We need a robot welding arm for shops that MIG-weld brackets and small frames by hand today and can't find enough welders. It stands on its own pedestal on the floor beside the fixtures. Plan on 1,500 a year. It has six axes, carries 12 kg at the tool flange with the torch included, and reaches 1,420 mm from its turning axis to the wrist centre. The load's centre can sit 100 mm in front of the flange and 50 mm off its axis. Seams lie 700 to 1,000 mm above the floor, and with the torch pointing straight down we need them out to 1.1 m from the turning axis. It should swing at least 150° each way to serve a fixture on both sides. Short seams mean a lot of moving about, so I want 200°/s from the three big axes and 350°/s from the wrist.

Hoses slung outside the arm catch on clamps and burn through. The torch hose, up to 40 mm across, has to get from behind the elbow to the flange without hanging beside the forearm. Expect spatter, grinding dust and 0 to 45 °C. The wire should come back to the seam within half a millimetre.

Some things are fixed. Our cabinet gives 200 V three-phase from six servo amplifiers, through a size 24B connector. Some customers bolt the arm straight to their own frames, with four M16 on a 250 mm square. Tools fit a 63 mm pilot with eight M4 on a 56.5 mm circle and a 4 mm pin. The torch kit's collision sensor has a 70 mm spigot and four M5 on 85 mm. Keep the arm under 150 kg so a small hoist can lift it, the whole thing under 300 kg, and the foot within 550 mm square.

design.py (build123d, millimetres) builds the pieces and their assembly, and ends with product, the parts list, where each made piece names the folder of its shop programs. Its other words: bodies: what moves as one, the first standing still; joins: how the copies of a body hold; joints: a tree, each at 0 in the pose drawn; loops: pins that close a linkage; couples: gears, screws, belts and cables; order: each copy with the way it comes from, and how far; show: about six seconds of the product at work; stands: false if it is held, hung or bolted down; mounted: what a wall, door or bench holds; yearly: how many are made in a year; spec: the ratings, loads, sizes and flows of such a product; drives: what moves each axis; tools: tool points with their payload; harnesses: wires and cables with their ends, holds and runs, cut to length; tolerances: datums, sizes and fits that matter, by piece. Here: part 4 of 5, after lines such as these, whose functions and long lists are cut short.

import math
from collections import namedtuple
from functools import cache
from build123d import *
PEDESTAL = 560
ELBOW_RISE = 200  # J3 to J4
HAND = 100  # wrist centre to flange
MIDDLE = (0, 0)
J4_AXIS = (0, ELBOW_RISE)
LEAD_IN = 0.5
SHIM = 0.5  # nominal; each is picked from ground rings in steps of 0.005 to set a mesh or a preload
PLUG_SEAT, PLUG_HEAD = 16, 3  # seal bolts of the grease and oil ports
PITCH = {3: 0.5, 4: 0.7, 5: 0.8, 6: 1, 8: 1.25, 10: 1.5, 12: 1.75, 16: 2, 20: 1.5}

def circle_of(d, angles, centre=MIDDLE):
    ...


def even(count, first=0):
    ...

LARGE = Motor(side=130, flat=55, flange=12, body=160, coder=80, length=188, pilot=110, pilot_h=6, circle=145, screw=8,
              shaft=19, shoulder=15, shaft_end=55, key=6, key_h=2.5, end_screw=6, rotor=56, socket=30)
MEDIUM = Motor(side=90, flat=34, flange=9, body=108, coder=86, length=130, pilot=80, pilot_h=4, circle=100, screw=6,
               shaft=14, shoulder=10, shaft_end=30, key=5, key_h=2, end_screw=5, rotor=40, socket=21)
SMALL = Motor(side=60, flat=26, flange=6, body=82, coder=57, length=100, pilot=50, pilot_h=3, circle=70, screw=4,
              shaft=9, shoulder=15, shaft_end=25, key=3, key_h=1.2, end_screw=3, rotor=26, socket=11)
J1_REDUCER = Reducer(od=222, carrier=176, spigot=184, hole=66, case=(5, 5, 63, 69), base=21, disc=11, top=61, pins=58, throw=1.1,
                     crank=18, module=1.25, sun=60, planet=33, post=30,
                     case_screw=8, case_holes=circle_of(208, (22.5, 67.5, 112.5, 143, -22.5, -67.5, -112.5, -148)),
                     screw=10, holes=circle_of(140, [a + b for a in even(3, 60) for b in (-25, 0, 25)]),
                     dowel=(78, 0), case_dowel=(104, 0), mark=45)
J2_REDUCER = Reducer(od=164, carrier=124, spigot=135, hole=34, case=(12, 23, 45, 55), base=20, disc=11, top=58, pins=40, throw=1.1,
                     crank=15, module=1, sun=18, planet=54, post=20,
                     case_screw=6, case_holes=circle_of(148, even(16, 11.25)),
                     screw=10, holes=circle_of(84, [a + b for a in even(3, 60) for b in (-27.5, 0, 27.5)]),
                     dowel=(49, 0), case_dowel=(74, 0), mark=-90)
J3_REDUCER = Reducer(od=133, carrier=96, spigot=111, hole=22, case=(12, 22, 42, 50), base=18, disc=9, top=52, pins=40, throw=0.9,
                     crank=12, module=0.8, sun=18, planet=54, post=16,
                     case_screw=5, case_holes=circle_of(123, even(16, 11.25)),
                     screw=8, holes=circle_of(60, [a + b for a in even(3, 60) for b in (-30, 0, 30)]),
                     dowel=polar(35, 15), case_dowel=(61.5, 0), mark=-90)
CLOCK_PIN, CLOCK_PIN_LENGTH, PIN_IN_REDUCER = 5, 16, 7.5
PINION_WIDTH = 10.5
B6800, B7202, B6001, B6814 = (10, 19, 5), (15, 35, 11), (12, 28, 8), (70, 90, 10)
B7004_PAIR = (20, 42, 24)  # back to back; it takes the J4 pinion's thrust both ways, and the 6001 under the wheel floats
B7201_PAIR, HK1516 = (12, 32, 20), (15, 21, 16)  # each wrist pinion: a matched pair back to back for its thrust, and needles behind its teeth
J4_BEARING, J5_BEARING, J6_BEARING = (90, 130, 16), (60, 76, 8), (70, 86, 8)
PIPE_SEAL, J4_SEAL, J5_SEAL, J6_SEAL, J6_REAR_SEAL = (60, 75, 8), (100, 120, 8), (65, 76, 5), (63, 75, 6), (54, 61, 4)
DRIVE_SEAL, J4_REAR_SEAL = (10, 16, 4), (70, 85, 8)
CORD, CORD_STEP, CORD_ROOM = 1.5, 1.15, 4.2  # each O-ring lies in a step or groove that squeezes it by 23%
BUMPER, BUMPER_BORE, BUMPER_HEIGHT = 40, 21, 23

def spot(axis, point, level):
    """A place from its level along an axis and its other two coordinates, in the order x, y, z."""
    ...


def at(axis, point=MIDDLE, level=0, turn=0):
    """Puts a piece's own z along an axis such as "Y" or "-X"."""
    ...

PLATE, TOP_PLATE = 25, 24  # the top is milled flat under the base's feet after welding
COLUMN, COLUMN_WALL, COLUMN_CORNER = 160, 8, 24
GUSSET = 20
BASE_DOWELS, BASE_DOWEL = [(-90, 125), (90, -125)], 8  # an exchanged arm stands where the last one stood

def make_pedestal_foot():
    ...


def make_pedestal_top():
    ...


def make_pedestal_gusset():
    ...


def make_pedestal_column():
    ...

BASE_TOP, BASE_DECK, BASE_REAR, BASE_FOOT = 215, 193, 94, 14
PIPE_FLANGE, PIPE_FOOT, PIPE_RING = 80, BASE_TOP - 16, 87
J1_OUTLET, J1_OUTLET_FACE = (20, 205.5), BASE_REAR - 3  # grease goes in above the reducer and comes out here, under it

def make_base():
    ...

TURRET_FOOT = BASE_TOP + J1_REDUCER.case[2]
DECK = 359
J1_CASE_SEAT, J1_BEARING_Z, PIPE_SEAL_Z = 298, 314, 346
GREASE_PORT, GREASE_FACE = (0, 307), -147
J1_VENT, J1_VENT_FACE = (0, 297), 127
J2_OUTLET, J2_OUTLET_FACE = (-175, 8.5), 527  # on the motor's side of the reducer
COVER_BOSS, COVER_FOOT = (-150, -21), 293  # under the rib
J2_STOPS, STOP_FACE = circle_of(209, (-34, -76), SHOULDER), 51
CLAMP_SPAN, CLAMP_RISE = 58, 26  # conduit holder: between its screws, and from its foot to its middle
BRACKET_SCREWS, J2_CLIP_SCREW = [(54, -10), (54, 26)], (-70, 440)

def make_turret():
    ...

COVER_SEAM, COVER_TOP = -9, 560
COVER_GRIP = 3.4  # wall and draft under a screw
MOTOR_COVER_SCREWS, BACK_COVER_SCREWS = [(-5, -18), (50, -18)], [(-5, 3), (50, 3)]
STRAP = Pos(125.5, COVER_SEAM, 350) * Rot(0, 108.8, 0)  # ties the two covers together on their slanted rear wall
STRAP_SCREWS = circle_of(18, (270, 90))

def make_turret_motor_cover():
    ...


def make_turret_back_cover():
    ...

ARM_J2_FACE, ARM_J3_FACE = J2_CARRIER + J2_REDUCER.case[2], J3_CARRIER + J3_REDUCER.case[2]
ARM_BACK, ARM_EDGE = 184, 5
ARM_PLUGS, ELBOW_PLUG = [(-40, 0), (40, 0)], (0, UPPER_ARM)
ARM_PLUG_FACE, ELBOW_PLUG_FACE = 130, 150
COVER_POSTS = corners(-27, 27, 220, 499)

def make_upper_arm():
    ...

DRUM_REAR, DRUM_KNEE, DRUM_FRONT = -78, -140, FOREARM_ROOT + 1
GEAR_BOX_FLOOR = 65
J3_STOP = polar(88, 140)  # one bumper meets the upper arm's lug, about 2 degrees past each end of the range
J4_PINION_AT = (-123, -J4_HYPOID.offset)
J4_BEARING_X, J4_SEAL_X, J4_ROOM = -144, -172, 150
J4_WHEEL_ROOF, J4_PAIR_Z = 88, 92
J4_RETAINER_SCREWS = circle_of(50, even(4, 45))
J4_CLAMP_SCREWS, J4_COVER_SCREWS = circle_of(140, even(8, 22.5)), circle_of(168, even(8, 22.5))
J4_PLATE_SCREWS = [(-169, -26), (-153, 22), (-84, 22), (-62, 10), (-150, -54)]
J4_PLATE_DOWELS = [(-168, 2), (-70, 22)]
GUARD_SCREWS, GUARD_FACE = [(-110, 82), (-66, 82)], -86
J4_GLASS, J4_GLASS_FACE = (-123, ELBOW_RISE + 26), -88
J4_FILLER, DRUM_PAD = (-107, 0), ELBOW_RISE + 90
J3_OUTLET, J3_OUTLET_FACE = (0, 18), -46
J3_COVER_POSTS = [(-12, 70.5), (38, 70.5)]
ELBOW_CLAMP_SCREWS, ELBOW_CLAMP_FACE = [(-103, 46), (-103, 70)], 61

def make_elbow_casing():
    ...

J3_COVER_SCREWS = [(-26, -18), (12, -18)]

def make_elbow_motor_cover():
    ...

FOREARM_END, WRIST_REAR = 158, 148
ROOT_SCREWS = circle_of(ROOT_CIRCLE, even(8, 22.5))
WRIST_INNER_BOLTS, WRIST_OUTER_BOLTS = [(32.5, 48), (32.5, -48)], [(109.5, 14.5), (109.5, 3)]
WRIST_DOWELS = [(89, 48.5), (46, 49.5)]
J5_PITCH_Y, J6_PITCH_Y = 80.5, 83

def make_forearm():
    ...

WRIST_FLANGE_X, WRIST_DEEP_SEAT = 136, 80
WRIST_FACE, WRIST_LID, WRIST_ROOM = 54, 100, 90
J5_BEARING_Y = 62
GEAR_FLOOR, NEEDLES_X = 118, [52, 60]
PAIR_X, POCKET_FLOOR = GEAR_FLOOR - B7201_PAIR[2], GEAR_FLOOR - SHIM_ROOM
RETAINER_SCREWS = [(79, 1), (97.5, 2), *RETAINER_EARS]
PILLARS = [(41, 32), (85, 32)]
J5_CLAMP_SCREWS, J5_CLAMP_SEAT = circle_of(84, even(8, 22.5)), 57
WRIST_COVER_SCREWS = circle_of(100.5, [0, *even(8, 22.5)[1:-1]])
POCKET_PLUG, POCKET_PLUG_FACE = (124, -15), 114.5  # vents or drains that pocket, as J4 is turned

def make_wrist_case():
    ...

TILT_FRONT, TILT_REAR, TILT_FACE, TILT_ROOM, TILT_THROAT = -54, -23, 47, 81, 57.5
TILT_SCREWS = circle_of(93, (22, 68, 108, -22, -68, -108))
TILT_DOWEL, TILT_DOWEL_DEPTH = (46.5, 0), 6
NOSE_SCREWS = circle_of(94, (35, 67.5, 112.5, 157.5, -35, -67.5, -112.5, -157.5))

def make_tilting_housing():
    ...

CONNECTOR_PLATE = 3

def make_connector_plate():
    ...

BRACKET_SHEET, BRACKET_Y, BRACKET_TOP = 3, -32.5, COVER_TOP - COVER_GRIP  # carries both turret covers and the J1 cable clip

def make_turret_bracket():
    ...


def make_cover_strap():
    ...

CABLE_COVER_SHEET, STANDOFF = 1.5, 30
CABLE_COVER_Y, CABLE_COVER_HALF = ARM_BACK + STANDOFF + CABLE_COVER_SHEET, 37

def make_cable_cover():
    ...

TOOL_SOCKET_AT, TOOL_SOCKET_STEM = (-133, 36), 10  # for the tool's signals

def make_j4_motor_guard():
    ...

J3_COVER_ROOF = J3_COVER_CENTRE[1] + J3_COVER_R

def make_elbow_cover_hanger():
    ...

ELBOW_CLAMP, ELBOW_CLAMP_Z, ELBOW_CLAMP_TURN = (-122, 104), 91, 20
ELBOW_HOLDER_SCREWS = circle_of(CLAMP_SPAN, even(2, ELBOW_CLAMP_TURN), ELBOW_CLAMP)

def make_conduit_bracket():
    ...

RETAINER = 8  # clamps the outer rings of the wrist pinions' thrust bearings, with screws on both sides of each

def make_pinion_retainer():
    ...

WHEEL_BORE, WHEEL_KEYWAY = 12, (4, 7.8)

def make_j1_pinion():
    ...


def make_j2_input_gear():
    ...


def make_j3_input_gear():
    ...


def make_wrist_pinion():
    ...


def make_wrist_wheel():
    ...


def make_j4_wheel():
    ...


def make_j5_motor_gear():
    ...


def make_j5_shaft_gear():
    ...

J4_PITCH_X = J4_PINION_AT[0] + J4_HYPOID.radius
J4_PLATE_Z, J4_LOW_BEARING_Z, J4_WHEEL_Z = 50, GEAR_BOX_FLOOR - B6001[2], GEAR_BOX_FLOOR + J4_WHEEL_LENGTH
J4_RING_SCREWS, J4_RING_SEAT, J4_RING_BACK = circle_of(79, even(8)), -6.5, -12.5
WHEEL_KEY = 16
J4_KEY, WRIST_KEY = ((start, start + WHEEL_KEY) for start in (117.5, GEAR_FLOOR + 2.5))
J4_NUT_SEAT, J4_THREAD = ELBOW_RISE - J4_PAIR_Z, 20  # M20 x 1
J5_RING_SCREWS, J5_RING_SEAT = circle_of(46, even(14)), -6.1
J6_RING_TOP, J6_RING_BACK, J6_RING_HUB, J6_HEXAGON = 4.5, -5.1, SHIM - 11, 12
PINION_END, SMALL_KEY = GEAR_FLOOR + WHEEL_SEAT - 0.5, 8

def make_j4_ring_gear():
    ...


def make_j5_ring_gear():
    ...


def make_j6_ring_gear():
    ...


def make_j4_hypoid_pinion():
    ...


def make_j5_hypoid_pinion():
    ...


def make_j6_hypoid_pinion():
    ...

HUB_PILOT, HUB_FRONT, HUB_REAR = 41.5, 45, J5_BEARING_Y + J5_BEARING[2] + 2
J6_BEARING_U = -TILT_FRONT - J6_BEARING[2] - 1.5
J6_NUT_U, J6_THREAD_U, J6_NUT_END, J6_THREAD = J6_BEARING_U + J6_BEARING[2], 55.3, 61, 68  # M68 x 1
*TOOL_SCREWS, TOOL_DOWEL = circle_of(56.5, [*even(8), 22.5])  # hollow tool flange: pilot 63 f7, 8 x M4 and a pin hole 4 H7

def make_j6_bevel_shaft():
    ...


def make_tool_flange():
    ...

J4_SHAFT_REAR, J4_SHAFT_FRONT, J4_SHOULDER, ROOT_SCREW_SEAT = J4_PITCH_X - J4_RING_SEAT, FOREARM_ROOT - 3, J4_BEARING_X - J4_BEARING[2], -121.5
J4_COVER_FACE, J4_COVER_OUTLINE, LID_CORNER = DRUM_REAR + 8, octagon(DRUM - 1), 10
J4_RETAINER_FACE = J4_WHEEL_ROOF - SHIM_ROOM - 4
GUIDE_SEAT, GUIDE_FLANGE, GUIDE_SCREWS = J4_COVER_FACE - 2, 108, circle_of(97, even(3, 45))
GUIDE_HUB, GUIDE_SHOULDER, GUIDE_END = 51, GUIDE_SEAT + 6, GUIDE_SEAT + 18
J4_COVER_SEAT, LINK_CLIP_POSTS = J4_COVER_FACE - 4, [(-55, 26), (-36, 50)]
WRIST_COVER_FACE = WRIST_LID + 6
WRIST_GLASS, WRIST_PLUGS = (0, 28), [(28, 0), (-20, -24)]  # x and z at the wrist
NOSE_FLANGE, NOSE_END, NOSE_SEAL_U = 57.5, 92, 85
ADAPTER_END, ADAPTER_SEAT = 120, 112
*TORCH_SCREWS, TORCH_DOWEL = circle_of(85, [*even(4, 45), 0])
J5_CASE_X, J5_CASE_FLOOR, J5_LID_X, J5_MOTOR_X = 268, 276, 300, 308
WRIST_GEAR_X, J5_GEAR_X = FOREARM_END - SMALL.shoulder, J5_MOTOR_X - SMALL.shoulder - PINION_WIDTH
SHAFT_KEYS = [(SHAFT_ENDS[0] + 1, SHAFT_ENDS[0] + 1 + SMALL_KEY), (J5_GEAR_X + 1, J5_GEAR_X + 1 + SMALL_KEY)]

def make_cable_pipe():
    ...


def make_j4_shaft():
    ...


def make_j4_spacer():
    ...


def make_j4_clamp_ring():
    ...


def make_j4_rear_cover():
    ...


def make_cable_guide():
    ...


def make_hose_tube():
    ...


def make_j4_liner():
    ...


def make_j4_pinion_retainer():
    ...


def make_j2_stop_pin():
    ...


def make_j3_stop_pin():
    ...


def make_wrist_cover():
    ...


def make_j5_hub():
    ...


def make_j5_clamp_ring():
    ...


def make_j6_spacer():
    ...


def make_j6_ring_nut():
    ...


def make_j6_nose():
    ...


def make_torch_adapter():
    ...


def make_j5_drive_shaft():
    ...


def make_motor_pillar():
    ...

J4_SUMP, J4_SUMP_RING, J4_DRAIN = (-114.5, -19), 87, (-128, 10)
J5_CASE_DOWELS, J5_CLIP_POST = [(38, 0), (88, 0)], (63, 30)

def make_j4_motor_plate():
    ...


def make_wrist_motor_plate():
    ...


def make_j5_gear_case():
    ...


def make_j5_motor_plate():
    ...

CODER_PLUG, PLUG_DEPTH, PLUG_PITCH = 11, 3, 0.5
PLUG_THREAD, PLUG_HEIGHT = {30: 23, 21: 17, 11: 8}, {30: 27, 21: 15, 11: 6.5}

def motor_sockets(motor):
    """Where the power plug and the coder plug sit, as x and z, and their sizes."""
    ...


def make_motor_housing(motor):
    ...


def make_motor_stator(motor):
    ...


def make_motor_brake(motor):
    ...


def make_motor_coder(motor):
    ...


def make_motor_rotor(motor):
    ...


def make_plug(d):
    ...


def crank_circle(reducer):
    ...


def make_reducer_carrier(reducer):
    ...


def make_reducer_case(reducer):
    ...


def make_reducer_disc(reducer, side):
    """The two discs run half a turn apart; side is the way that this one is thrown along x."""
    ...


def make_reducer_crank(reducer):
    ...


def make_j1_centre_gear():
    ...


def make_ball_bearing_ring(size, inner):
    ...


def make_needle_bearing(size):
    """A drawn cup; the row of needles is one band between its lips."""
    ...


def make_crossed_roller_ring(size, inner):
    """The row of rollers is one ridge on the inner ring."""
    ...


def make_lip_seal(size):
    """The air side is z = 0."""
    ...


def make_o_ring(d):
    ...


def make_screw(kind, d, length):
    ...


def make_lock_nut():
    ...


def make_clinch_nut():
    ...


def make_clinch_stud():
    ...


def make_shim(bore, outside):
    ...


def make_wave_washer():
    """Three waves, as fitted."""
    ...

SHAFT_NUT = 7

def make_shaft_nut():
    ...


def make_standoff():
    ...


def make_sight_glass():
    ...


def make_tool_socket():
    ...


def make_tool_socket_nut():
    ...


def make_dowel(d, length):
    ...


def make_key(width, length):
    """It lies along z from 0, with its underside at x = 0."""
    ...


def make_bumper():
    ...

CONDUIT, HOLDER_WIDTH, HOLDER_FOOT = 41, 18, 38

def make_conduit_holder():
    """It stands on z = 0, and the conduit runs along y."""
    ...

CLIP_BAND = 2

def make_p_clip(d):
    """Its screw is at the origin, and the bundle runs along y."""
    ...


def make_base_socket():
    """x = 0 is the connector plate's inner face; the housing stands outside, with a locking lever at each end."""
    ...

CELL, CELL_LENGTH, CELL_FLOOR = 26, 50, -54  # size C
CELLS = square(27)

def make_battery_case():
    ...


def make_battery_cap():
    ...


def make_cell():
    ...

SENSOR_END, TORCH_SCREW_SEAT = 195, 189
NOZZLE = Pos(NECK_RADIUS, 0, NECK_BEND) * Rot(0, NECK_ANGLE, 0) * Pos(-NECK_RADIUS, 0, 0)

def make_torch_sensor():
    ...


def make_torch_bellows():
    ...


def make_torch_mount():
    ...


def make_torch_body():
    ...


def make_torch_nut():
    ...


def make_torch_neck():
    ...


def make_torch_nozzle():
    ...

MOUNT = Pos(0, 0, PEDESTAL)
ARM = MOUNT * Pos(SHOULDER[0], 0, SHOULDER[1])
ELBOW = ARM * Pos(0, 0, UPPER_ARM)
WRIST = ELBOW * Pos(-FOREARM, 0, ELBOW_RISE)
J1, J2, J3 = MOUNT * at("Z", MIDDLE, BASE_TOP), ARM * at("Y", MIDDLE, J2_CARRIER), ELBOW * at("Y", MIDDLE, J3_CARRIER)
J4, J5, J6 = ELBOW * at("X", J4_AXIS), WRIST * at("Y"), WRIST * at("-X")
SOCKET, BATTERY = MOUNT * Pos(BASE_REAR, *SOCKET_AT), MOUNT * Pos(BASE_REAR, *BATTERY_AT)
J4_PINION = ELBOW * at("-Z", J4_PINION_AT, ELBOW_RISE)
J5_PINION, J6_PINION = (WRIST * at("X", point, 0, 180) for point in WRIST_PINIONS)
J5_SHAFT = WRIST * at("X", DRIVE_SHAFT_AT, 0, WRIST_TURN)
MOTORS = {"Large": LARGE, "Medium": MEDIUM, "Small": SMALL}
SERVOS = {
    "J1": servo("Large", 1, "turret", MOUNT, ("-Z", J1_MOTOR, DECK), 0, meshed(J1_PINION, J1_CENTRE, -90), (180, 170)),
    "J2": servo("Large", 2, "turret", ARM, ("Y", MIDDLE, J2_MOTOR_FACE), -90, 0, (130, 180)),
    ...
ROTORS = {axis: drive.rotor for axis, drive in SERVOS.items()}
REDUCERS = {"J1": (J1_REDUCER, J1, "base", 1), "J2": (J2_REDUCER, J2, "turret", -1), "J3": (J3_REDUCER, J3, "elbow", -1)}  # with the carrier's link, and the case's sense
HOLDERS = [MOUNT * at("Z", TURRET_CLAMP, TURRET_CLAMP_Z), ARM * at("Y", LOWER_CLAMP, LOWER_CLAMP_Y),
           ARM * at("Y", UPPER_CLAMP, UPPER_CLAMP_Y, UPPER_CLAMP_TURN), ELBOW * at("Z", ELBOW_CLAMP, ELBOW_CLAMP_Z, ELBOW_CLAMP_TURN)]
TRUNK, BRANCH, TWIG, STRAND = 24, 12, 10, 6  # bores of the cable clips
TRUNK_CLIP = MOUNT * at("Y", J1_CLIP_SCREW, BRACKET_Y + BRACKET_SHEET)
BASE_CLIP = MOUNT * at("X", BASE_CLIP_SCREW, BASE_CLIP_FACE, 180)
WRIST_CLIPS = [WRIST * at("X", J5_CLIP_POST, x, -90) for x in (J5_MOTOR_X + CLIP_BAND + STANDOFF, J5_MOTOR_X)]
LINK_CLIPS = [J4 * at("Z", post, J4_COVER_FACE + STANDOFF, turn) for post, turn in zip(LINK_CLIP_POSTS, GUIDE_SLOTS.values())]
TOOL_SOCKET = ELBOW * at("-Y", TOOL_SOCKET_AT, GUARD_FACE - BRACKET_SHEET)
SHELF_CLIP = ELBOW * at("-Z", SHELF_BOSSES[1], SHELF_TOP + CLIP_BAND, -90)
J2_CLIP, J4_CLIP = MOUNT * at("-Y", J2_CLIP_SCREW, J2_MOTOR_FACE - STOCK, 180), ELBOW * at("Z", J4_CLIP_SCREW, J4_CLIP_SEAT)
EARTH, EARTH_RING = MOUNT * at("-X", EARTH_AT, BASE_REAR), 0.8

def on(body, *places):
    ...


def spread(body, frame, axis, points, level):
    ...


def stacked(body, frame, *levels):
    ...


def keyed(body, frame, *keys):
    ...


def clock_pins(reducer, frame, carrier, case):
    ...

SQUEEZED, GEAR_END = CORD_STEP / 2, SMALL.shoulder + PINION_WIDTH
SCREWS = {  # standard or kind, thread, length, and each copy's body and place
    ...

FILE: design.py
    "J6 ring screw": ("washer", 6, 12, stacked("J6 bevel", J5, J6_PITCH_Y + J6_RING_TOP)),
    "Bracket screw": ("ISO4762", 6, 16, spread("turret", MOUNT, "Z", BRACKET_SCREWS, DECK + BRACKET_SHEET)
                      + spread("elbow", ELBOW, "Y", ELBOW_CLAMP_SCREWS, ELBOW_CLAMP_FACE + BRACKET_SHEET)),
    "Cover screw": ("ISO7380", 5, 10, spread("turret", MOUNT, "Z", MOTOR_COVER_SCREWS + BACK_COVER_SCREWS, COVER_TOP) + spread("turret", MOUNT, "-Z", [COVER_BOSS], COVER_FOOT + 0.2)
                    + spread("turret", MOUNT * STRAP, "Z", STRAP_SCREWS, 0) + spread("upper arm", ARM, "Y", COVER_POSTS, CABLE_COVER_Y)),
    "Hood screw": ("ISO7380", 5, 14, spread("elbow", ELBOW, "Z", J3_COVER_SCREWS, J3_COVER_ROOF + BRACKET_SHEET)),
    "Hanger screw": ("ISO4762", 5, 12, spread("elbow", ELBOW, "-Y", J3_COVER_POSTS, -BRACKET_SHEET)),
    "Guard screw": ("ISO4762", 5, 12, spread("elbow", ELBOW, "-Y", GUARD_SCREWS, GUARD_FACE - BRACKET_SHEET)),
    "Holder screw": ("ISO4762", 5, 45, [copy for body, holder in zip(("turret", "upper arm", "upper arm", "elbow"), HOLDERS)
                                        for copy in spread(body, holder, "Z", circle_of(CLAMP_SPAN, (0, 180)), HOLDER_FOOT)]),
    "Clip screw": ("ISO7380", 5, 10, on("elbow", SHELF_CLIP * at("-Z")) + [
        (body, clip * Pos(0, 0, CLIP_BAND)) for body, clip in (("base", BASE_CLIP), ("forearm", WRIST_CLIPS[0]), ("turret", J2_CLIP), *on("elbow", J4_CLIP, *LINK_CLIPS))]),
    "J4 retainer screw": ("ISO4762", 4, 12, spread("elbow", ELBOW * at("Z", J4_PINION_AT), "-Z", J4_RETAINER_SCREWS, J4_RETAINER_FACE)),
    "J4 clamp screw": ("ISO4762", 4, 16, spread("elbow", J4, "Z", J4_CLAMP_SCREWS, J4_BEARING_X + 6)),
    "J4 cover screw": ("ISO4762", 5, 12, spread("elbow", J4, "Z", J4_COVER_SCREWS, J4_COVER_SEAT)),
    "Guide screw": ("ISO7380", 4, 12, spread("elbow", J4, "Z", GUIDE_SCREWS, GUIDE_SHOULDER)),
    "J4 plate screw": ("ISO4762", 5, 25, spread("elbow", ELBOW, "-Z", J4_PLATE_SCREWS, J4_PLATE_Z)),
    "J4 ring screw": ("sealing", 5, 16, spread("forearm", J4, "Z", J4_RING_SCREWS, J4_PITCH_X - J4_RING_BACK)),
    "Forearm screw": ("ISO4762", 5, 75, spread("forearm", J4, "Z", ROOT_SCREWS, ROOT_SCREW_SEAT)),
    "Pillar screw": ("sealing", 5, 16, spread("forearm", WRIST, "-X", PILLARS, WRIST_REAR)),
    "J5 case screw": ("ISO4762", 5, 45, spread("forearm", WRIST, "X", PILLARS, J5_MOTOR_X)),
    "Wrist inner screw": ("ISO4762", 5, 35, spread("forearm", WRIST, "-X", WRIST_INNER_BOLTS, WRIST_FLANGE_X)),
    "Wrist outer screw": ("ISO4762", 6, 90, spread("forearm", WRIST, "-X", WRIST_OUTER_BOLTS, WRIST_DEEP_SEAT)),
    "Retainer screw": ("ISO4762", 4, 16, spread("forearm", WRIST, "X", RETAINER_SCREWS, GEAR_FLOOR + RETAINER)),
    "J5 clamp screw": ("sealing", 3, 16, spread("forearm", J5, "-Z", J5_CLAMP_SCREWS, J5_CLAMP_SEAT)),
    "Wrist cover screw": ("ISO4762", 4, 14, spread("forearm", J5, "Z", WRIST_COVER_SCREWS, WRIST_COVER_FACE)),
    "J5 ring screw": ("ISO4762", 3, 12, spread("hand", J5, "Z", J5_RING_SCREWS, J5_PITCH_Y + J5_RING_SEAT)),
    "Housing screw": ("ISO4762", 4, 25, spread("hand", J5, "-Z", TILT_SCREWS, 28)),
    "Nose screw": ("ISO4762", 3, 10, spread("hand", J6, "Z", NOSE_SCREWS, NOSE_FLANGE)),
    "Adapter screw": ("ISO4762", 4, 20, spread("flange", J6, "Z", TOOL_SCREWS, ADAPTER_SEAT)),
    "Torch screw": ("ISO4762", 5, 80, spread("flange", J6, "Z", TORCH_SCREWS, TORCH_SCREW_SEAT)),
    "Oil plug": ("seal bolt", 8, 8, spread("turret", MOUNT, "-Y", [GREASE_PORT], GREASE_FACE) + spread("turret", MOUNT, "Y", [J1_VENT], J1_VENT_FACE)
                 + spread("upper arm", ARM, "Y", ARM_PLUGS, ARM_PLUG_FACE) + spread("upper arm", ARM, "Y", [ELBOW_PLUG], ELBOW_PLUG_FACE)
                 + spread("elbow", ELBOW, "-Z", [J3_OUTLET], J3_OUTLET_FACE)
                 + spread("elbow", ELBOW, "Z", [J4_FILLER], DRUM_PAD - PLUG_HEAD) + spread("elbow", ELBOW, "-Z", [J4_DRAIN], J4_PLATE_Z)
                 + spread("forearm", WRIST, "Y", WRIST_PLUGS, WRIST_COVER_FACE) + spread("forearm", WRIST, "Y", [POCKET_PLUG], POCKET_PLUG_FACE)
                 + spread("base", MOUNT, "X", [J1_OUTLET], J1_OUTLET_FACE) + spread("turret", MOUNT, "Z", [J2_OUTLET], J2_OUTLET_FACE)),
}
O_RINGS = {
    184: stacked("turret", MOUNT, TURRET_FOOT + SQUEEZED),
    135: spread("upper arm", ARM, "Y", [MIDDLE], ARM_J2_FACE + SQUEEZED),
    111: spread("upper arm", ELBOW, "Y", [MIDDLE], ARM_J3_FACE + SQUEEZED),
    110: stacked("turret", SERVOS["J1"].case, SQUEEZED) + stacked("turret", SERVOS["J2"].case, SQUEEZED) + stacked("turret", J2, -SQUEEZED),
    80: stacked("elbow", SERVOS["J3"].case, SQUEEZED) + stacked("elbow", J3, -SQUEEZED),
    150: stacked("elbow", J4, DRUM_REAR - SQUEEZED),
    90: stacked("forearm", J5, WRIST_LID - SQUEEZED),
    87: spread("elbow", ELBOW, "Z", [J4_SUMP], GEAR_BOX_FLOOR - SQUEEZED) + stacked("forearm", J4, J4_SHAFT_REAR - SQUEEZED, J4_SHAFT_FRONT - SQUEEZED) + stacked("base", J1, -SQUEEZED),
    81: stacked("hand", J5, TILT_FACE - SQUEEZED),
    77: stacked("base", MOUNT, PIPE_FOOT + SQUEEZED),
    47: [(SERVOS[axis].body, SERVOS[axis].case * Pos(0, 0, SMALL.pilot_h + SQUEEZED)) for axis in ("J4", "J6", "J5")],
}
SHIMS = {  # bore, outside, and each copy's body and place
    "J4 mesh shim": (120, J4_BEARING[1], stacked("elbow", J4, J4_SHOULDER - SHIM)),
    "J4 spacer shim": (J4_BEARING[0], 97, stacked("forearm", J4, J4_BEARING_X)),
    "J5 mesh shim": (70, J5_BEARING[1], stacked("forearm", J5, J5_BEARING_Y - SHIM)),
    "J6 mesh shim": (B7202[0], 19, stacked("J6 bevel", J5, HUB_FRONT - SHIM, HUB_REAR)),
}
CLINCHED = {  # the self-clinching nuts of each sheet
    "Turret bracket": spread("turret", MOUNT, "-Z", MOTOR_COVER_SCREWS + BACK_COVER_SCREWS, BRACKET_TOP - BRACKET_SHEET),
    "Cover strap": spread("turret", MOUNT * STRAP, "-Z", STRAP_SCREWS, -COVER_GRIP - BRACKET_SHEET),
    "Conduit bracket": spread("elbow", ELBOW, "-Z", ELBOW_HOLDER_SCREWS, ELBOW_CLAMP_Z - BRACKET_SHEET),
}
COPIES = {  # the body and place of each copy of these pieces
    **{name: row[3] for name, row in SCREWS.items()},
    **{f"O-ring {d}": copies for d, copies in O_RINGS.items()},
    **{name: row[2] for name, row in SHIMS.items()},
    **{f"{sheet} nut": nuts for sheet, nuts in CLINCHED.items()},
    "Clinch stud": stacked("turret", TRUNK_CLIP, -BRACKET_SHEET) + stacked("base", EARTH, -CONNECTOR_PLATE),
    "Lock nut": stacked("turret", TRUNK_CLIP, CLIP_BAND) + stacked("base", EARTH, EARTH_RING) + spread("elbow", ELBOW, "-Z", J3_COVER_SCREWS, J3_COVER_ROOF - 3.3),
    **{f"{size} motor {part}": [(drive.body, drive.case) for drive in SERVOS.values() if drive.size == size] for size in MOTORS for part in ("housing", "stator", "brake", "coder")},
    **{f"{size} motor rotor": [(f"{axis} rotor", drive.rotor) for axis, drive in SERVOS.items() if drive.size == size] for size in MOTORS},
    **{f"{axis} reducer crank": [(f"{axis} crank {k}", frame * Pos(*point)) for k, point in enumerate(crank_circle(reducer), 1)] for axis, (reducer, frame, *_) in REDUCERS.items()},
    **{f"{size} power plug": [(drive.body, drive.power) for drive in SERVOS.values() if drive.size == size] for size in MOTORS},
    "Coder plug": [(drive.body, drive.coder) for drive in SERVOS.values()],
    "Pedestal gusset": on("base", *(Rot(0, 0, angle) * at("-Y", (COLUMN / 2, PLATE), GUSSET / 2) for angle in even(4))),
    "Cell": spread("base", BATTERY, "X", CELLS, CELL_FLOOR),
    **{name: spread("turret", MOUNT, "Y", J2_STOPS, STOP_FACE) for name in ("J2 bumper", "J2 stop pin")},
    "Conduit holder": list(zip(("turret", "upper arm", "upper arm", "elbow"), HOLDERS)),
    "Standoff": spread("upper arm", ARM, "Y", COVER_POSTS, ARM_BACK) + spread("forearm", WRIST, "X", [J5_CLIP_POST], J5_MOTOR_X + CLIP_BAND)
    + spread("elbow", J4, "Z", LINK_CLIP_POSTS, J4_COVER_FACE),
    "Trunk clip": [("turret", TRUNK_CLIP), ("base", BASE_CLIP)],
    "Wrist clip": on("forearm", *WRIST_CLIPS) + on("elbow", *LINK_CLIPS),
    "Wrist pinion": stacked("J4 rotor", ROTORS["J4"], SMALL.shoulder) + stacked("J5 shaft", J5_SHAFT, WRIST_GEAR_X - PINION_WIDTH) + stacked("J6 rotor", ROTORS["J6"], SMALL.shoulder),
    "Wrist wheel": stacked("J5 pinion", J5_PINION, GEAR_FLOOR) + stacked("J6 pinion", J6_PINION, GEAR_FLOOR),
    "Small key": keyed("J5 shaft", J5_SHAFT, *SHAFT_KEYS),
    "Wheel key": [(body, frame * Pos(WHEEL_BORE / 2 - 2.5, 0, WRIST_KEY[0])) for body, frame in (("J5 pinion", J5_PINION), ("J6 pinion", J6_PINION))],
    "Reducer dowel": clock_pins(J1_REDUCER, J1, "base", "turret") + clock_pins(J2_REDUCER, J2, "turret", "upper arm") + clock_pins(J3_REDUCER, J3, "elbow", "upper arm"),
    "Base dowel": spread("base", MOUNT, "Z", BASE_DOWELS, -11),
    "Tool dowel": spread("flange", J6, "Z", [TOOL_DOWEL], HAND - 4) + spread("flange", J6, "Z", [TORCH_DOWEL], ADAPTER_END - 6),
    "Needle bearing": on("forearm", *(frame * Pos(0, 0, x) for frame, x in zip((J5_PINION, J6_PINION), NEEDLES_X))),
    "Bearing 7201 inner": stacked("J5 pinion", J5_PINION, PAIR_X) + stacked("J6 pinion", J6_PINION, PAIR_X),
    "Bearing 7201 outer": stacked("forearm", J5_PINION, PAIR_X) + stacked("forearm", J6_PINION, PAIR_X),
    "Bearing 7202 inner": stacked("J6 bevel", J5, HUB_FRONT, HUB_REAR - B7202[2]),
    "Bearing 7202 outer": stacked("hand", J5, HUB_FRONT, HUB_REAR - B7202[2]),
    "Bearing 6800 inner": stacked("J5 shaft", J5_SHAFT, FOREARM_END - B6800[2], J5_CASE_X),
    "Bearing 6800 outer": stacked("forearm", J5_SHAFT, FOREARM_END - B6800[2], J5_CASE_X),
}


def placed(name, piece):
    return [place * piece for _, place in COPIES[name]]


def screws(name):
    return placed(name, make_screw(*SCREWS[name][:3]))


def shims(name):
    return placed(name, make_shim(*SHIMS[name][:2]))


if __name__ == "__main__":
    assembly = Compound(children=[
        make_pedestal_foot(),  # Pedestal foot-1
        Pos(0, 0, PLATE) * make_pedestal_column(),  # Pedestal column-1
        *placed("Pedestal gusset", make_pedestal_gusset()),  # Pedestal gusset
        Pos(0, 0, PEDESTAL - TOP_PLATE) * make_pedestal_top(),  # Pedestal top-1
        MOUNT * make_base(),  # Base-1
        MOUNT * make_cable_pipe(),  # Cable pipe-1
        MOUNT * Pos(BASE_REAR, 0, 0) * make_connector_plate(),  # Connector plate-1
        MOUNT * make_turret(),  # Turret-1
        MOUNT * make_turret_bracket(),  # Turret bracket-1
        MOUNT * make_turret_motor_cover(),  # Turret motor cover-1
        MOUNT * make_turret_back_cover(),  # Turret back cover-1
        MOUNT * STRAP * Pos(0, 0, -COVER_GRIP - BRACKET_SHEET) * make_cover_strap(),  # Cover strap-1
        ROTORS["J1"] * make_j1_pinion(),  # J1 pinion-1
        ROTORS["J2"] * make_j2_input_gear(),  # J2 input gear-1
        ARM * make_upper_arm(),  # Upper arm-1
        ARM * make_cable_cover(),  # Cable cover-1
        ROTORS["J3"] * make_j3_input_gear(),  # J3 input gear-1
        ELBOW * make_elbow_casing(),  # Elbow casing-1
        ELBOW * make_elbow_motor_cover(),  # Elbow motor cover-1
        ELBOW * make_elbow_cover_hanger(),  # Elbow cover hanger-1
        ELBOW * make_j4_motor_guard(),  # J4 motor guard-1
        ELBOW * make_conduit_bracket(),  # Conduit bracket-1
        ELBOW * make_j4_motor_plate(),  # J4 motor plate-1
        J4_PINION * make_j4_hypoid_pinion(),  # J4 hypoid pinion-1
        J4_PINION * Pos(0, 0, ELBOW_RISE - J4_WHEEL_Z) * make_j4_wheel(),  # J4 wheel-1
        ELBOW * at("-X", J4_AXIS, J4_PITCH_X, -90) * make_j4_ring_gear(),  # J4 ring gear-1
        J4 * make_j4_shaft(),  # J4 shaft-1
        J4 * make_j4_spacer(),  # J4 spacer-1
        J4 * make_j4_clamp_ring(),  # J4 clamp ring-1
        J4 * make_j4_rear_cover(),  # J4 rear cover-1
        J4 * make_cable_guide(),  # Cable guide-1
        J4 * make_hose_tube(),  # Hose tube-1
        J4 * make_j4_liner(),  # J4 liner-1
        ELBOW * at("Z", J4_PINION_AT) * make_j4_pinion_retainer(),  # J4 pinion retainer-1
        *placed("J2 stop pin", make_j2_stop_pin()),  # J2 stop pin
        ELBOW * at("Y", J3_STOP, ELBOW_CLAMP_FACE) * make_j3_stop_pin(),  # J3 stop pin-1
        WRIST * make_forearm(),  # Forearm-1
        WRIST * make_wrist_motor_plate(),  # Wrist motor plate-1
        *[WRIST * at("X", point) * make_motor_pillar() for point in PILLARS],  # Motor pillar
        WRIST * make_j5_gear_case(),  # J5 gear case-1
        WRIST * make_j5_motor_plate(),  # J5 motor plate-1
        ROTORS["J5"] * Pos(0, 0, SMALL.shoulder) * make_j5_motor_gear(),  # J5 motor gear-1
        J5_SHAFT * Pos(0, 0, J5_GEAR_X) * make_j5_shaft_gear(),  # J5 shaft gear-1
        J5_SHAFT * make_j5_drive_shaft(),  # J5 drive shaft-1
        *placed("Wrist pinion", make_wrist_pinion()),  # Wrist pinion
        *placed("Wrist wheel", make_wrist_wheel()),  # Wrist wheel
        WRIST * make_wrist_case(),  # Wrist case-1
        WRIST * make_pinion_retainer(),  # Pinion retainer-1
        J5_PINION * make_j5_hypoid_pinion(),  # J5 hypoid pinion-1
        J6_PINION * make_j6_hypoid_pinion(),  # J6 hypoid pinion-1
        J5 * Pos(0, 0, J5_PITCH_Y) * make_j5_ring_gear(),  # J5 ring gear-1
        J5 * Pos(0, 0, J6_PITCH_Y) * make_j6_ring_gear(),  # J6 ring gear-1
        J5 * make_j5_clamp_ring(),  # J5 clamp ring-1
        J5 * make_j5_hub(),  # J5 hub-1
        J5 * make_j6_bevel_shaft(),  # J6 bevel shaft-1
        J5 * make_j6_spacer(),  # J6 spacer-1
        J5 * make_wrist_cover(),  # Wrist cover-1
        WRIST * make_tilting_housing(),  # Tilting housing-1
        J6 * make_j6_nose(),  # J6 nose-1
        J6 * make_tool_flange(),  # Tool flange-1
        J6 * make_j6_ring_nut(),  # J6 ring nut-1
        J6 * make_torch_adapter(),  # Torch adapter-1
        J6 * make_torch_sensor(),  # Torch sensor-1
        J6 * make_torch_bellows(),  # Torch bellows-1
        J6 * make_torch_mount(),  # Torch mount-1
        J6 * make_torch_body(),  # Torch body-1
        J6 * make_torch_nut(),  # Torch nut-1
        J6 * make_torch_neck(),  # Torch neck-1
        J6 * NOZZLE * make_torch_nozzle(),  # Torch nozzle-1
        J1 * make_reducer_carrier(J1_REDUCER),  # J1 reducer carrier-1
        J1 * make_reducer_case(J1_REDUCER),  # J1 reducer case-1
        J1 * make_reducer_disc(J1_REDUCER, 1),  # J1 reducer first disc-1
        J1 * make_reducer_disc(J1_REDUCER, -1),  # J1 reducer second disc-1
        *placed("J1 reducer crank", make_reducer_crank(J1_REDUCER)),  # J1 reducer crank
        J1 * make_j1_centre_gear(),  # J1 centre gear-1
        J2 * make_reducer_carrier(J2_REDUCER),  # J2 reducer carrier-1
        J2 * make_reducer_case(J2_REDUCER),  # J2 reducer case-1
        J2 * make_reducer_disc(J2_REDUCER, 1),  # J2 reducer first disc-1
        J2 * make_reducer_disc(J2_REDUCER, -1),  # J2 reducer second disc-1
        *placed("J2 reducer crank", make_reducer_crank(J2_REDUCER)),  # J2 reducer crank
        J3 * make_reducer_carrier(J3_REDUCER),  # J3 reducer carrier-1
        J3 * make_reducer_case(J3_REDUCER),  # J3 reducer case-1
        J3 * make_reducer_disc(J3_REDUCER, 1),  # J3 reducer first disc-1
        J3 * make_reducer_disc(J3_REDUCER, -1),  # J3 reducer second disc-1
        *placed("J3 reducer crank", make_reducer_crank(J3_REDUCER)),  # J3 reducer crank
        *placed("Large motor housing", make_motor_housing(LARGE)),  # Large motor housing
        *placed("Large motor stator", make_motor_stator(LARGE)),  # Large motor stator
        *placed("Large motor rotor", make_motor_rotor(LARGE)),  # Large motor rotor
        *placed("Large motor brake", make_motor_brake(LARGE)),  # Large motor brake
        *placed("Large motor coder", make_motor_coder(LARGE)),  # Large motor coder
        *placed("Medium motor housing", make_motor_housing(MEDIUM)),  # Medium motor housing
        *placed("Medium motor stator", make_motor_stator(MEDIUM)),  # Medium motor stator
        *placed("Medium motor rotor", make_motor_rotor(MEDIUM)),  # Medium motor rotor
        *placed("Medium motor brake", make_motor_brake(MEDIUM)),  # Medium motor brake
        *placed("Medium motor coder", make_motor_coder(MEDIUM)),  # Medium motor coder
        *placed("Small motor housing", make_motor_housing(SMALL)),  # Small motor housing
        *placed("Small motor stator", make_motor_stator(SMALL)),  # Small motor stator
        *placed("Small motor rotor", make_motor_rotor(SMALL)),  # Small motor rotor
        *placed("Small motor brake", make_motor_brake(SMALL)),  # Small motor brake
        *placed("Small motor coder", make_motor_coder(SMALL)),  # Small motor coder
        *placed("Large power plug", make_plug(LARGE.socket)),  # Large power plug
        *placed("Medium power plug", make_plug(MEDIUM.socket)),  # Medium power plug
        *placed("Small power plug", make_plug(SMALL.socket)),  # Small power plug
        *placed("Coder plug", make_plug(CODER_PLUG)),  # Coder plug
        MOUNT * Pos(0, 0, J1_BEARING_Z) * make_ball_bearing_ring(B6814, True),  # Bearing 6814 inner-1
        MOUNT * Pos(0, 0, J1_BEARING_Z) * make_ball_bearing_ring(B6814, False),  # Bearing 6814 outer-1
        ELBOW * at("Z", J4_PINION_AT, J4_PAIR_Z) * make_ball_bearing_ring(B7004_PAIR, True),  # Bearing 7004 inner-1
        ELBOW * at("Z", J4_PINION_AT, J4_PAIR_Z) * make_ball_bearing_ring(B7004_PAIR, False),  # Bearing 7004 outer-1
        ELBOW * at("Z", J4_PINION_AT, J4_LOW_BEARING_Z) * make_ball_bearing_ring(B6001, True),  # Bearing 6001 inner-1
        ELBOW * at("Z", J4_PINION_AT, J4_LOW_BEARING_Z) * make_ball_bearing_ring(B6001, False),  # Bearing 6001 outer-1
        *placed("Needle bearing", make_needle_bearing(HK1516)),  # Needle bearing
        *placed("Bearing 7201 inner", make_ball_bearing_ring(B7201_PAIR, True)),  # Bearing 7201 inner
        *placed("Bearing 7201 outer", make_ball_bearing_ring(B7201_PAIR, False)),  # Bearing 7201 outer
        *placed("Bearing 7202 inner", make_ball_bearing_ring(B7202, True)),  # Bearing 7202 inner
        *placed("Bearing 7202 outer", make_ball_bearing_ring(B7202, False)),  # Bearing 7202 outer
        *placed("Bearing 6800 inner", make_ball_bearing_ring(B6800, True)),  # Bearing 6800 inner
        *placed("Bearing 6800 outer", make_ball_bearing_ring(B6800, False)),  # Bearing 6800 outer
        J4 * Pos(0, 0, J4_SHOULDER) * make_crossed_roller_ring(J4_BEARING, True),  # J4 bearing inner-1
        J4 * Pos(0, 0, J4_SHOULDER) * make_crossed_roller_ring(J4_BEARING, False),  # J4 bearing outer-1
        J5 * Pos(0, 0, J5_BEARING_Y) * make_crossed_roller_ring(J5_BEARING, True),  # J5 bearing inner-1
        J5 * Pos(0, 0, J5_BEARING_Y) * make_crossed_roller_ring(J5_BEARING, False),  # J5 bearing outer-1
        J6 * Pos(0, 0, J6_BEARING_U) * make_crossed_roller_ring(J6_BEARING, True),  # J6 bearing inner-1
        J6 * Pos(0, 0, J6_BEARING_U) * make_crossed_roller_ring(J6_BEARING, False),  # J6 bearing outer-1
        MOUNT * at("-Z", MIDDLE, PIPE_SEAL_Z + PIPE_SEAL[2]) * make_lip_seal(PIPE_SEAL),  # Pipe seal-1
        J4 * at("-Z", MIDDLE, GUIDE_SEAT) * make_lip_seal(J4_REAR_SEAL),  # J4 rear seal-1
        J4 * Pos(0, 0, J4_SEAL_X - J4_SEAL[2]) * make_lip_seal(J4_SEAL),  # J4 seal-1
        J5 * Pos(0, 0, WRIST_FACE) * make_lip_seal(J5_SEAL),  # J5 seal-1
        J6 * at("-Z", MIDDLE, NOSE_SEAL_U + J6_SEAL[2]) * make_lip_seal(J6_SEAL),  # J6 seal-1

        J6 * Pos(0, 0, 2 - TILT_REAR) * make_lip_seal(J6_REAR_SEAL),  # J6 rear seal-1
        J5_SHAFT * at("-Z", MIDDLE, WRIST_REAR + LEAD_IN + DRIVE_SEAL[2]) * make_lip_seal(DRIVE_SEAL),  # Drive shaft seal-1
        *shims("J4 mesh shim"),  # J4 mesh shim
        *shims("J4 spacer shim"),  # J4 spacer shim
        *shims("J5 mesh shim"),  # J5 mesh shim
        *shims("J6 mesh shim"),  # J6 mesh shim
        J5_SHAFT * Pos(0, 0, J5_CASE_X + B6800[2]) * make_wave_washer(),  # Wave washer-1
        J4_PINION * Pos(0, 0, J4_NUT_SEAT) * make_shaft_nut(),  # J4 pinion nut-1
        *placed("O-ring 47", make_o_ring(47)),  # O-ring 47
        *placed("O-ring 77", make_o_ring(77)),  # O-ring 77
        *placed("O-ring 80", make_o_ring(80)),  # O-ring 80
        *placed("O-ring 81", make_o_ring(81)),  # O-ring 81
        *placed("O-ring 87", make_o_ring(87)),  # O-ring 87
        *placed("O-ring 90", make_o_ring(90)),  # O-ring 90
        *placed("O-ring 110", make_o_ring(110)),  # O-ring 110
        *placed("O-ring 111", make_o_ring(111)),  # O-ring 111
        *placed("O-ring 135", make_o_ring(135)),  # O-ring 135
        *placed("O-ring 150", make_o_ring(150)),  # O-ring 150
        *placed("O-ring 184", make_o_ring(184)),  # O-ring 184
        J4_PINION * Pos(B6001[0] / 2 - 2.5, 0, J4_KEY[0]) * make_key(4, WHEEL_KEY),  # J4 key-1
        *placed("Wheel key", make_key(4, WHEEL_KEY)),  # Wheel key
        *placed("Small key", make_key(3, SMALL_KEY)),  # Small key
        *[ELBOW * at("Z", point, GEAR_BOX_FLOOR - 7.5) * make_dowel(5, 16) for point in J4_PLATE_DOWELS],  # J4 dowel
        *[WRIST * at("X", point, WRIST_REAR - 6.5) * make_dowel(4, 24) for point in WRIST_DOWELS],  # Wrist dowel
        *[WRIST * at("X", point, J5_LID_X - 6) * make_dowel(4, 8) for point in J5_CASE_DOWELS],  # J5 dowel
        *placed("Reducer dowel", make_dowel(CLOCK_PIN, CLOCK_PIN_LENGTH)),  # Reducer dowel
        *placed("Base dowel", make_dowel(BASE_DOWEL, 20)),  # Base dowel
        *placed("Tool dowel", make_dowel(4, 10)),  # Tool dowel
        J5 * at("Z", TILT_DOWEL, TILT_FACE - TILT_DOWEL_DEPTH) * make_dowel(4, 10),  # Hand dowel-1
        ELBOW * at("-Y", J4_GLASS, J4_GLASS_FACE) * make_sight_glass(),  # Sight glass-1
        WRIST * at("Y", WRIST_GLASS, WRIST_COVER_FACE) * make_sight_glass(),  # Sight glass-2
        *placed("J2 bumper", make_bumper()),  # J2 bumper
        ELBOW * at("Y", J3_STOP, ELBOW_CLAMP_FACE) * make_bumper(),  # J3 bumper-1
        *placed("Conduit holder", make_conduit_holder()),  # Conduit holder
        *placed("Standoff", make_standoff()),  # Standoff
        *placed("Trunk clip", make_p_clip(TRUNK)),  # Trunk clip
        *placed("Wrist clip", make_p_clip(STRAND)),  # Wrist clip
        SHELF_CLIP * make_p_clip(TWIG),  # Shelf clip-1
        J2_CLIP * make_p_clip(BRANCH),  # J2 clip-1
        J4_CLIP * make_p_clip(TWIG),  # J4 clip-1
        TOOL_SOCKET * make_tool_socket(),  # Tool socket-1
        TOOL_SOCKET * at("-Z", MIDDLE, -BRACKET_SHEET) * make_tool_socket_nut(),  # Tool socket nut-1
        SOCKET * make_base_socket(),  # Base socket-1
        BATTERY * make_battery_case(),  # Battery case-1
        BATTERY * make_battery_cap(),  # Battery cap-1
        *placed("Cell", make_cell()),  # Cell
        *placed("Lock nut", make_lock_nut()),  # Lock nut
        *placed("Clinch stud", make_clinch_stud()),  # Clinch stud
        *placed("Turret bracket nut", make_clinch_nut()),  # Turret bracket nut
        *placed("Cover strap nut", make_clinch_nut()),  # Cover strap nut
        *placed("Conduit bracket nut", make_clinch_nut()),  # Conduit bracket nut
        *screws("Base bolt"),  # Base bolt
        *screws("Connector plate screw"),  # Connector plate screw
        *screws("Socket screw"),  # Socket screw
        *screws("Earth screw"),  # Earth screw
        *screws("Battery screw"),  # Battery screw
        *screws("J1 carrier screw"),  # J1 carrier screw
        *screws("J1 case screw"),  # J1 case screw
        *screws("J2 carrier screw"),  # J2 carrier screw
        *screws("J2 case screw"),  # J2 case screw
        *screws("J3 carrier screw"),  # J3 carrier screw
        *screws("J3 case screw"),  # J3 case screw
        *screws("J1 motor screw"),  # J1 motor screw
        *screws("J2 motor screw"),  # J2 motor screw
        *screws("J3 motor screw"),  # J3 motor screw
        *screws("J4 motor screw"),  # J4 motor screw
        *screws("J5 motor screw"),  # J5 motor screw
        *screws("J6 motor screw"),  # J6 motor screw
        *screws("J1 pinion screw"),  # J1 pinion screw
        *screws("J2 gear screw"),  # J2 gear screw
        *screws("J3 gear screw"),  # J3 gear screw
        *screws("Gear screw"),  # Gear screw
        *screws("Wheel screw"),  # Wheel screw
        *screws("Bracket screw"),  # Bracket screw
        *screws("Cover screw"),  # Cover screw
        *screws("Hanger screw"),  # Hanger screw
        *screws("Guard screw"),  # Guard screw
        *screws("Holder screw"),  # Holder screw
        *screws("Hood screw"),  # Hood screw
        *screws("Guide screw"),  # Guide screw
        *screws("Clip screw"),  # Clip screw
        *screws("J4 clamp screw"),  # J4 clamp screw
        *screws("J4 retainer screw"),  # J4 retainer screw
        *screws("J4 cover screw"),  # J4 cover screw
        *screws("J4 plate screw"),  # J4 plate screw
        *screws("J4 ring screw"),  # J4 ring screw
        *screws("Forearm screw"),  # Forearm screw
        *screws("Pillar screw"),  # Pillar screw
        *screws("J5 case screw"),  # J5 case screw
        *screws("Wrist inner screw"),  # Wrist inner screw
        *screws("Wrist outer screw"),  # Wrist outer screw
        *screws("Retainer screw"),  # Retainer screw
        *screws("J5 clamp screw"),  # J5 clamp screw
        *screws("Wrist cover screw"),  # Wrist cover screw
        *screws("J5 ring screw"),  # J5 ring screw
        *screws("J6 ring screw"),  # J6 ring screw
        *screws("Housing screw"),  # Housing screw
        *screws("Nose screw"),  # Nose screw
        *screws("Adapter screw"),  # Adapter screw
        *screws("Torch screw"),  # Torch screw
        *screws("Oil plug"),  # Oil plug
    ])


# ---------------------------------------------------------------- parts list
def copies(name, body=None):
    return [f"{name}-{k}" for k, (owner, _) in enumerate(COPIES[name], 1) if body in (None, owner)]


def ones(*names):
    return [f"{name}-1" for name in names]


def pair(name):
    return [f"{name}-1", f"{name}-2"]


def rings(bearing, number=1):
    return [f"{bearing} inner-{number}", f"{bearing} outer-{number}"]


def point(frame, *local):
    return [round(v, 3) for v in (frame * Pos(*local or (0, 0, 0))).position]


def way(frame, *local):
    return [round(v, 5) for v in (frame * Pos(*local or (0, 0, 1))).position - frame.position]


def threads(axis, points, d, start, end, male=False, pitch=None):
    return [{"male": male, "d": d, "pitch": pitch or PITCH[d], "from": list(spot(axis, p, start)), "to": list(spot(axis, p, end))} for p in points]


def made(material, finish, *names):
    return {name: {"folder": name.lower().replace(" ", "_"), "material": material, "finish": finish} for name in names}


def bought(name, material, finish, grams, **more):
    return {"bought": name, "material": material, "finish": finish, "grams": grams, **more}


def motor_pieces(size, rating, grams):
    """Each shaft stands in oil or grease, and runs in its motor's own lip seal"""
    motor, name = MOTORS[size], f"AC servo motor {rating} with oil-tight shaft, 24 V brake and absolute encoder"
    power, coder = (threads("X", [(0, z)], PLUG_THREAD[d], x, x - PLUG_DEPTH, pitch=PLUG_PITCH) for x, z, d in motor_sockets(motor))
    shaft_end = threads("Z", [MIDDLE], motor.end_screw, motor.shaft_end, motor.shaft_end - 2.5 * motor.end_screw)
    return {f"{size} motor housing": bought(name, "aluminium", BLACK, grams[0], threads=power), f"{size} motor stator": bought(name, "steel", "copper", grams[1]),
            f"{size} motor rotor": bought(name, "steel", "steel", grams[2], threads=shaft_end), f"{size} motor brake": bought(name, "steel", "steel", grams[3]),
            f"{size} motor coder": bought(name, "PBT-GF30", "#c8141e plastic", grams[4], threads=coder)}


def reducer_pieces(axis, name, grams):
    reducer = REDUCERS[axis][0]
    case_threads = threads("Z", reducer.case_holes, reducer.case_screw, reducer.case[2], reducer.case[2] - 20) if axis == "J1" else []
    return {f"{axis} reducer carrier": bought(name, "steel", "blackened steel", grams[0], threads=threads("Z", reducer.holes, reducer.screw, 0, reducer.base - 2)),
            f"{axis} reducer case": bought(name, "steel", BLACK, grams[1], threads=case_threads), f"{axis} reducer crank": bought(name, "steel", "steel", grams[2]),
            **{f"{axis} reducer {which} disc": bought(name, "steel", "steel", grams[3]) for which in DISCS}}


def screw_piece(kind, d, length):
    if kind in SPECIAL_SCREWS:
        return {"bought": f"socket screw M{d}x{length} {SPECIAL_SCREWS[kind]}", "material": "steel", "finish": "blackened steel", "threads": threads("Z", [MIDDLE], d, 0, -length, True)}
    return {"bought": f"{kind} M{d}x{length}", "finish": "blackened steel"}


def plug_piece(name, d, grams, material="PA6", finish="black plastic"):
    return bought(name, material, finish, grams, threads=threads("Z", [MIDDLE], PLUG_THREAD[d], 0, -PLUG_DEPTH, True, PLUG_PITCH))


YELLOW, BLACK = "#e6dc00", "#202020 paint"
SPECIAL_SCREWS = {"washer": "with captive hardened washer", "sealing washer": "with captive hardened sealing washer", "earth": "with captive toothed washer",
                  "sealing": "with self-sealing head", "seal bolt": "with very low head and bonded sealing washer"}
DISCS = {"first": 1, "second": -1}
HOLLOW_REDUCER, TORCH, BATTERY_BOX = "hollow cycloidal reducer 490 N m, 32.9:1", "insulated robot MIG torch 350 A with collision sensor", "panel battery case for 4 C cells with fuse 0.5 A"
PIECES = {
    **made("mild steel S235", "#a0a0a0 paint", "Pedestal foot", "Pedestal column", "Pedestal gusset", "Pedestal top"),
    **made("cast iron", "#505050 paint", "Base"),
    # The aluminium castings come from the foundry heat-treated to T6.
    **made("aluminium A356", f"{YELLOW} paint", "Turret", "Upper arm", "Elbow casing", "Forearm", "Wrist case", "Tilting housing"),
    **made("ABS", f"{YELLOW} plastic", "Turret motor cover", "Turret back cover", "Elbow motor cover"),
    **made("steel DC01", f"{YELLOW} paint", "Cable cover", "Elbow cover hanger", "Conduit bracket"),
    **made("structural steel S355", f"{YELLOW} paint", "J4 motor guard"),
    **made("acetal (POM)", "black plastic", "Cable guide", "Hose tube", "J4 liner"),
    **made("alloy steel 42CrMo4", "blackened steel", "J2 stop pin", "J3 stop pin"),
    **made("steel DC01", "#505050 paint", "Connector plate"),
    **made("steel DC01", "zinc steel", "Turret bracket", "Cover strap"),
    **made("structural steel S355", "blackened steel", "Pinion retainer"),
    **made("aluminium 6061-T6", f"{YELLOW} paint", "J4 rear cover", "Wrist cover", "J4 motor plate", "Wrist motor plate"),
    **made("aluminium 6061-T6", "aluminium", "J5 gear case", "J5 motor plate"),
    **made("aluminium 6061-T6", "black anodised aluminium", "Torch adapter"),
    **made("steel C45", "blackened steel", "Cable pipe", "J4 shaft", "J4 spacer", "J4 clamp ring", "J5 hub", "J5 clamp ring", "J5 drive shaft", "Motor pillar",
           "J6 spacer", "J6 ring nut", "J6 nose", "J4 pinion retainer"),
    **made("case-hardening steel 16MnCr5", "steel", "J1 pinion", "J2 input gear", "J3 input gear", "Wrist pinion", "Wrist wheel", "J4 wheel", "J5 motor gear", "J5 shaft gear",
           "J4 hypoid pinion", "J5 hypoid pinion", "J6 hypoid pinion", "J4 ring gear", "J5 ring gear", "J6 ring gear", "J6 bevel shaft"),
    **made("case-hardening steel 16MnCr5", "blackened steel", "Tool flange"),
    **motor_pieces("Large", "200 V 2500 W, 8 N m at stall,", (2300, 3000, 1700, 1100, 300)),
    **motor_pieces("Medium", "200 V 1250 W, 3.5 N m at stall,", (750, 1050, 550, 400, 150)),
    **motor_pieces("Small", "200 V 400 W, 0.8 N m at stall,", (280, 390, 190, 170, 70)),
    **reducer_pieces("J1", HOLLOW_REDUCER, (6500, 5200, 330, 950)),
    **reducer_pieces("J2", "cycloidal reducer 500 N m, 120:1", (2900, 2100, 210, 550)),
    **reducer_pieces("J3", "cycloidal reducer 245 N m, 120:1", (1600, 1300, 110, 280)),
    "J1 centre gear": bought(HOLLOW_REDUCER, "steel", "steel", 1900),
    # The drive shaft's front bearing lies on the dry side of its seal, and the rear one keeps the grease in the J5 gear case.
    **{f"Bearing 6800 {ring}": bought("deep-groove ball bearing 6800-2RS, greased for life, 10 x 19 x 5", "steel", "steel", grams) for ring, grams in (("inner", 2), ("outer", 3.5))},
    **{f"Bearing 6001 {ring}": {"bought": "BEARING 6001"} for ring in ("inner", "outer")},
    **{f"Bearing 7004 {ring}": bought("angular contact ball bearing 7004 A, matched pair back to back, 20 x 42 x 24", "steel", "steel", grams) for ring, grams in (("inner", 46), ("outer", 90))},
    "J4 pinion nut": bought("self-locking shaft nut M20 x 1, 32 x 7", "steel", "steel", 22, threads=threads("Z", [MIDDLE], J4_THREAD, 0, SHAFT_NUT, pitch=1)),
    "Wave washer": bought("wave spring washer 15.4 x 18.6 x 0.2 for a 19 mm bearing, free height 2", "spring steel", "steel", 0.13, flexible=True),
    **{f"Bearing 7202 {ring}": bought("angular contact ball bearing 7202 B, universally matchable, 15 x 35 x 11", "steel", "steel", grams) for ring, grams in (("inner", 15), ("outer", 30))},
    **{f"Bearing 7201 {ring}": bought("angular contact ball bearing 7201 B, matched pair back to back, 12 x 32 x 20", "steel", "steel", grams) for ring, grams in (("inner", 22), ("outer", 52))},
    "Needle bearing": bought("drawn cup needle bearing HK1516, 15 x 21 x 16", "steel", "steel", 15),
    **{f"Bearing 6814 {ring}": bought("deep-groove ball bearing 6814, 70 x 90 x 10", "steel", "steel", 67) for ring in ("inner", "outer")},
    **{f"{axis} bearing {ring}": bought("crossed roller bearing {} x {} x {}".format(*size), "steel", "steel", grams)
       for axis, size, grams in (("J4", J4_BEARING, 375), ("J5", J5_BEARING, 45), ("J6", J6_BEARING, 50)) for ring in ("inner", "outer")},
    # Slim seals, moulded to order; lip and rim are drawn as fitted, without their interference
    **{name: bought("rotary shaft seal {} x {} x {}, type A, nbr".format(*size), "rubber NBR", "black rubber", size[1] * size[2] // 25)
       for name, size in (("Pipe seal", PIPE_SEAL), ("J4 seal", J4_SEAL), ("J4 rear seal", J4_REAR_SEAL), ("J5 seal", J5_SEAL), ("J6 seal", J6_SEAL),
                          ("J6 rear seal", J6_REAR_SEAL), ("Drive shaft seal", DRIVE_SEAL))},
    **{name: bought(f"shim ring {bore} x {outside} x {SHIM}, steel", "steel", "steel", round((outside ** 2 - bore ** 2) / 325, 1)) for name, (bore, outside, _) in SHIMS.items()},
    **{f"O-ring {d}": {"bought": f"ORING {d}x{CORD}"} for d in O_RINGS},
    **{name: screw_piece(*row[:3]) for name, row in SCREWS.items()},
    **{f"{sheet} nut": {"bought": "CLINCH M5"} for sheet in CLINCHED},
    "Clinch stud": {"bought": "STUD M5x12"}, "Lock nut": {"bought": "ISO7040 M5"},
    "J4 dowel": {"bought": "ISO2338 5x16"}, "Wrist dowel": {"bought": "ISO2338 4x24"}, "J5 dowel": {"bought": "ISO2338 4x8"},
    "Reducer dowel": {"bought": "ISO2338 5x16"}, "Base dowel": {"bought": "ISO2338 8x20"}, "Tool dowel": {"bought": "ISO2338 4x10"}, "Hand dowel": {"bought": "ISO2338 4x10"},
    **{name: bought("round-ended key 4 x 4 x 16", "steel", "steel", 2) for name in ("J4 key", "Wheel key")},
    "Small key": bought("round-ended key 3 x 3 x 8", "steel", "steel", 0.5),
    "Standoff": bought(f"male-female hexagon standoff M5 x {STANDOFF} + 8, steel", "steel", "zinc steel", 11,
                       threads=threads("Z", [MIDDLE], 5, 0, -8, True) + threads("Z", [MIDDLE], 5, STANDOFF, STANDOFF - 12)),
    "Sight glass": bought("oil sight glass M20x1.5, self-sealing", "aluminium", "aluminium", 12, threads=threads("Z", [MIDDLE], 20, 0, -8, True)),
    **{f"{axis} bumper": bought(f"stop buffer sleeve {BUMPER} x {BUMPER_BORE} x {BUMPER_HEIGHT}, 90 Shore A", "rubber NBR", "black rubber", 25) for axis in ("J2", "J3")},
    "Conduit holder": bought("two-part holder for a 41 mm cable sleeve", "PA6", "#b4b4b4 plastic", 35),
    **{name: bought(f"P-clip {d} mm, rubber-lined steel, M5 hole", "steel", "zinc steel", d / 2)
       for name, d in (("Trunk clip", TRUNK), ("Wrist clip", STRAND), ("J2 clip", BRANCH), ("Shelf clip", TWIG), ("J4 clip", TWIG))},
    "Tool socket": bought("M12 panel socket, 4 contacts 4 A, M16 x 1.5", "brass", "nickel", 16, threads=threads("Z", [MIDDLE], 16, 0, -TOOL_SOCKET_STEM, True, 1.5)),
    "Tool socket nut": bought("thin lock nut M16 x 1.5", "brass", "nickel", 3, threads=threads("Z", [MIDDLE], 16, 0, 3, pitch=1.5)),
    "Base socket": bought("heavy-duty modular connector 24B in a bulkhead housing with two levers, 8 contacts 40 A, 20 contacts 16 A and 72 contacts 4 A, with rear shell and three bridging combs",
                          "aluminium", "grey paint", 520),
    "Battery case": bought(BATTERY_BOX, "ABS", "black plastic", 70, threads=threads("X", circle_of(72, (90, 270)), 4, 0, -8) + threads("X", [MIDDLE], 4, CELL_FLOOR + CELL_LENGTH, -14)),
    "Battery cap": bought(BATTERY_BOX, "ABS", "black plastic", 20),
    "Cell": bought("alkaline cell LR14 1.5 V", "steel", "steel", 67),
    "Large power plug": plug_piece("angled motor plug M23, 6 contacts 28 A", LARGE.socket, 130),
    "Medium power plug": plug_piece("angled motor plug M17, 6 contacts 14 A", MEDIUM.socket, 55),
    "Small power plug": plug_piece("angled miniature motor plug, 6 contacts 250 V 5 A", SMALL.socket, 12),
    "Coder plug": plug_piece("angled screened encoder plug M8, 8 contacts", CODER_PLUG, 14, "zinc", BLACK),
    "Torch sensor": bought(TORCH, "aluminium", "#6e6e78 paint", 1100), "Torch bellows": bought(TORCH, "rubber", "black rubber", 90),
    "Torch mount": bought(TORCH, "aluminium", "#46648c paint", 120), "Torch body": bought(TORCH, "aluminium", "#5a5a64 paint", 650),
    "Torch nut": bought(TORCH, "PA6-GF30", "black plastic", 150), "Torch neck": bought(TORCH, "stainless steel 304", "steel", 220),
    "Torch nozzle": bought(TORCH, "copper", "steel", 150),
}
PIECES["Tool flange"]["threads"] = threads("Z", [MIDDLE], J6_THREAD, J6_NUT_END, J6_THREAD_U, True, 1)
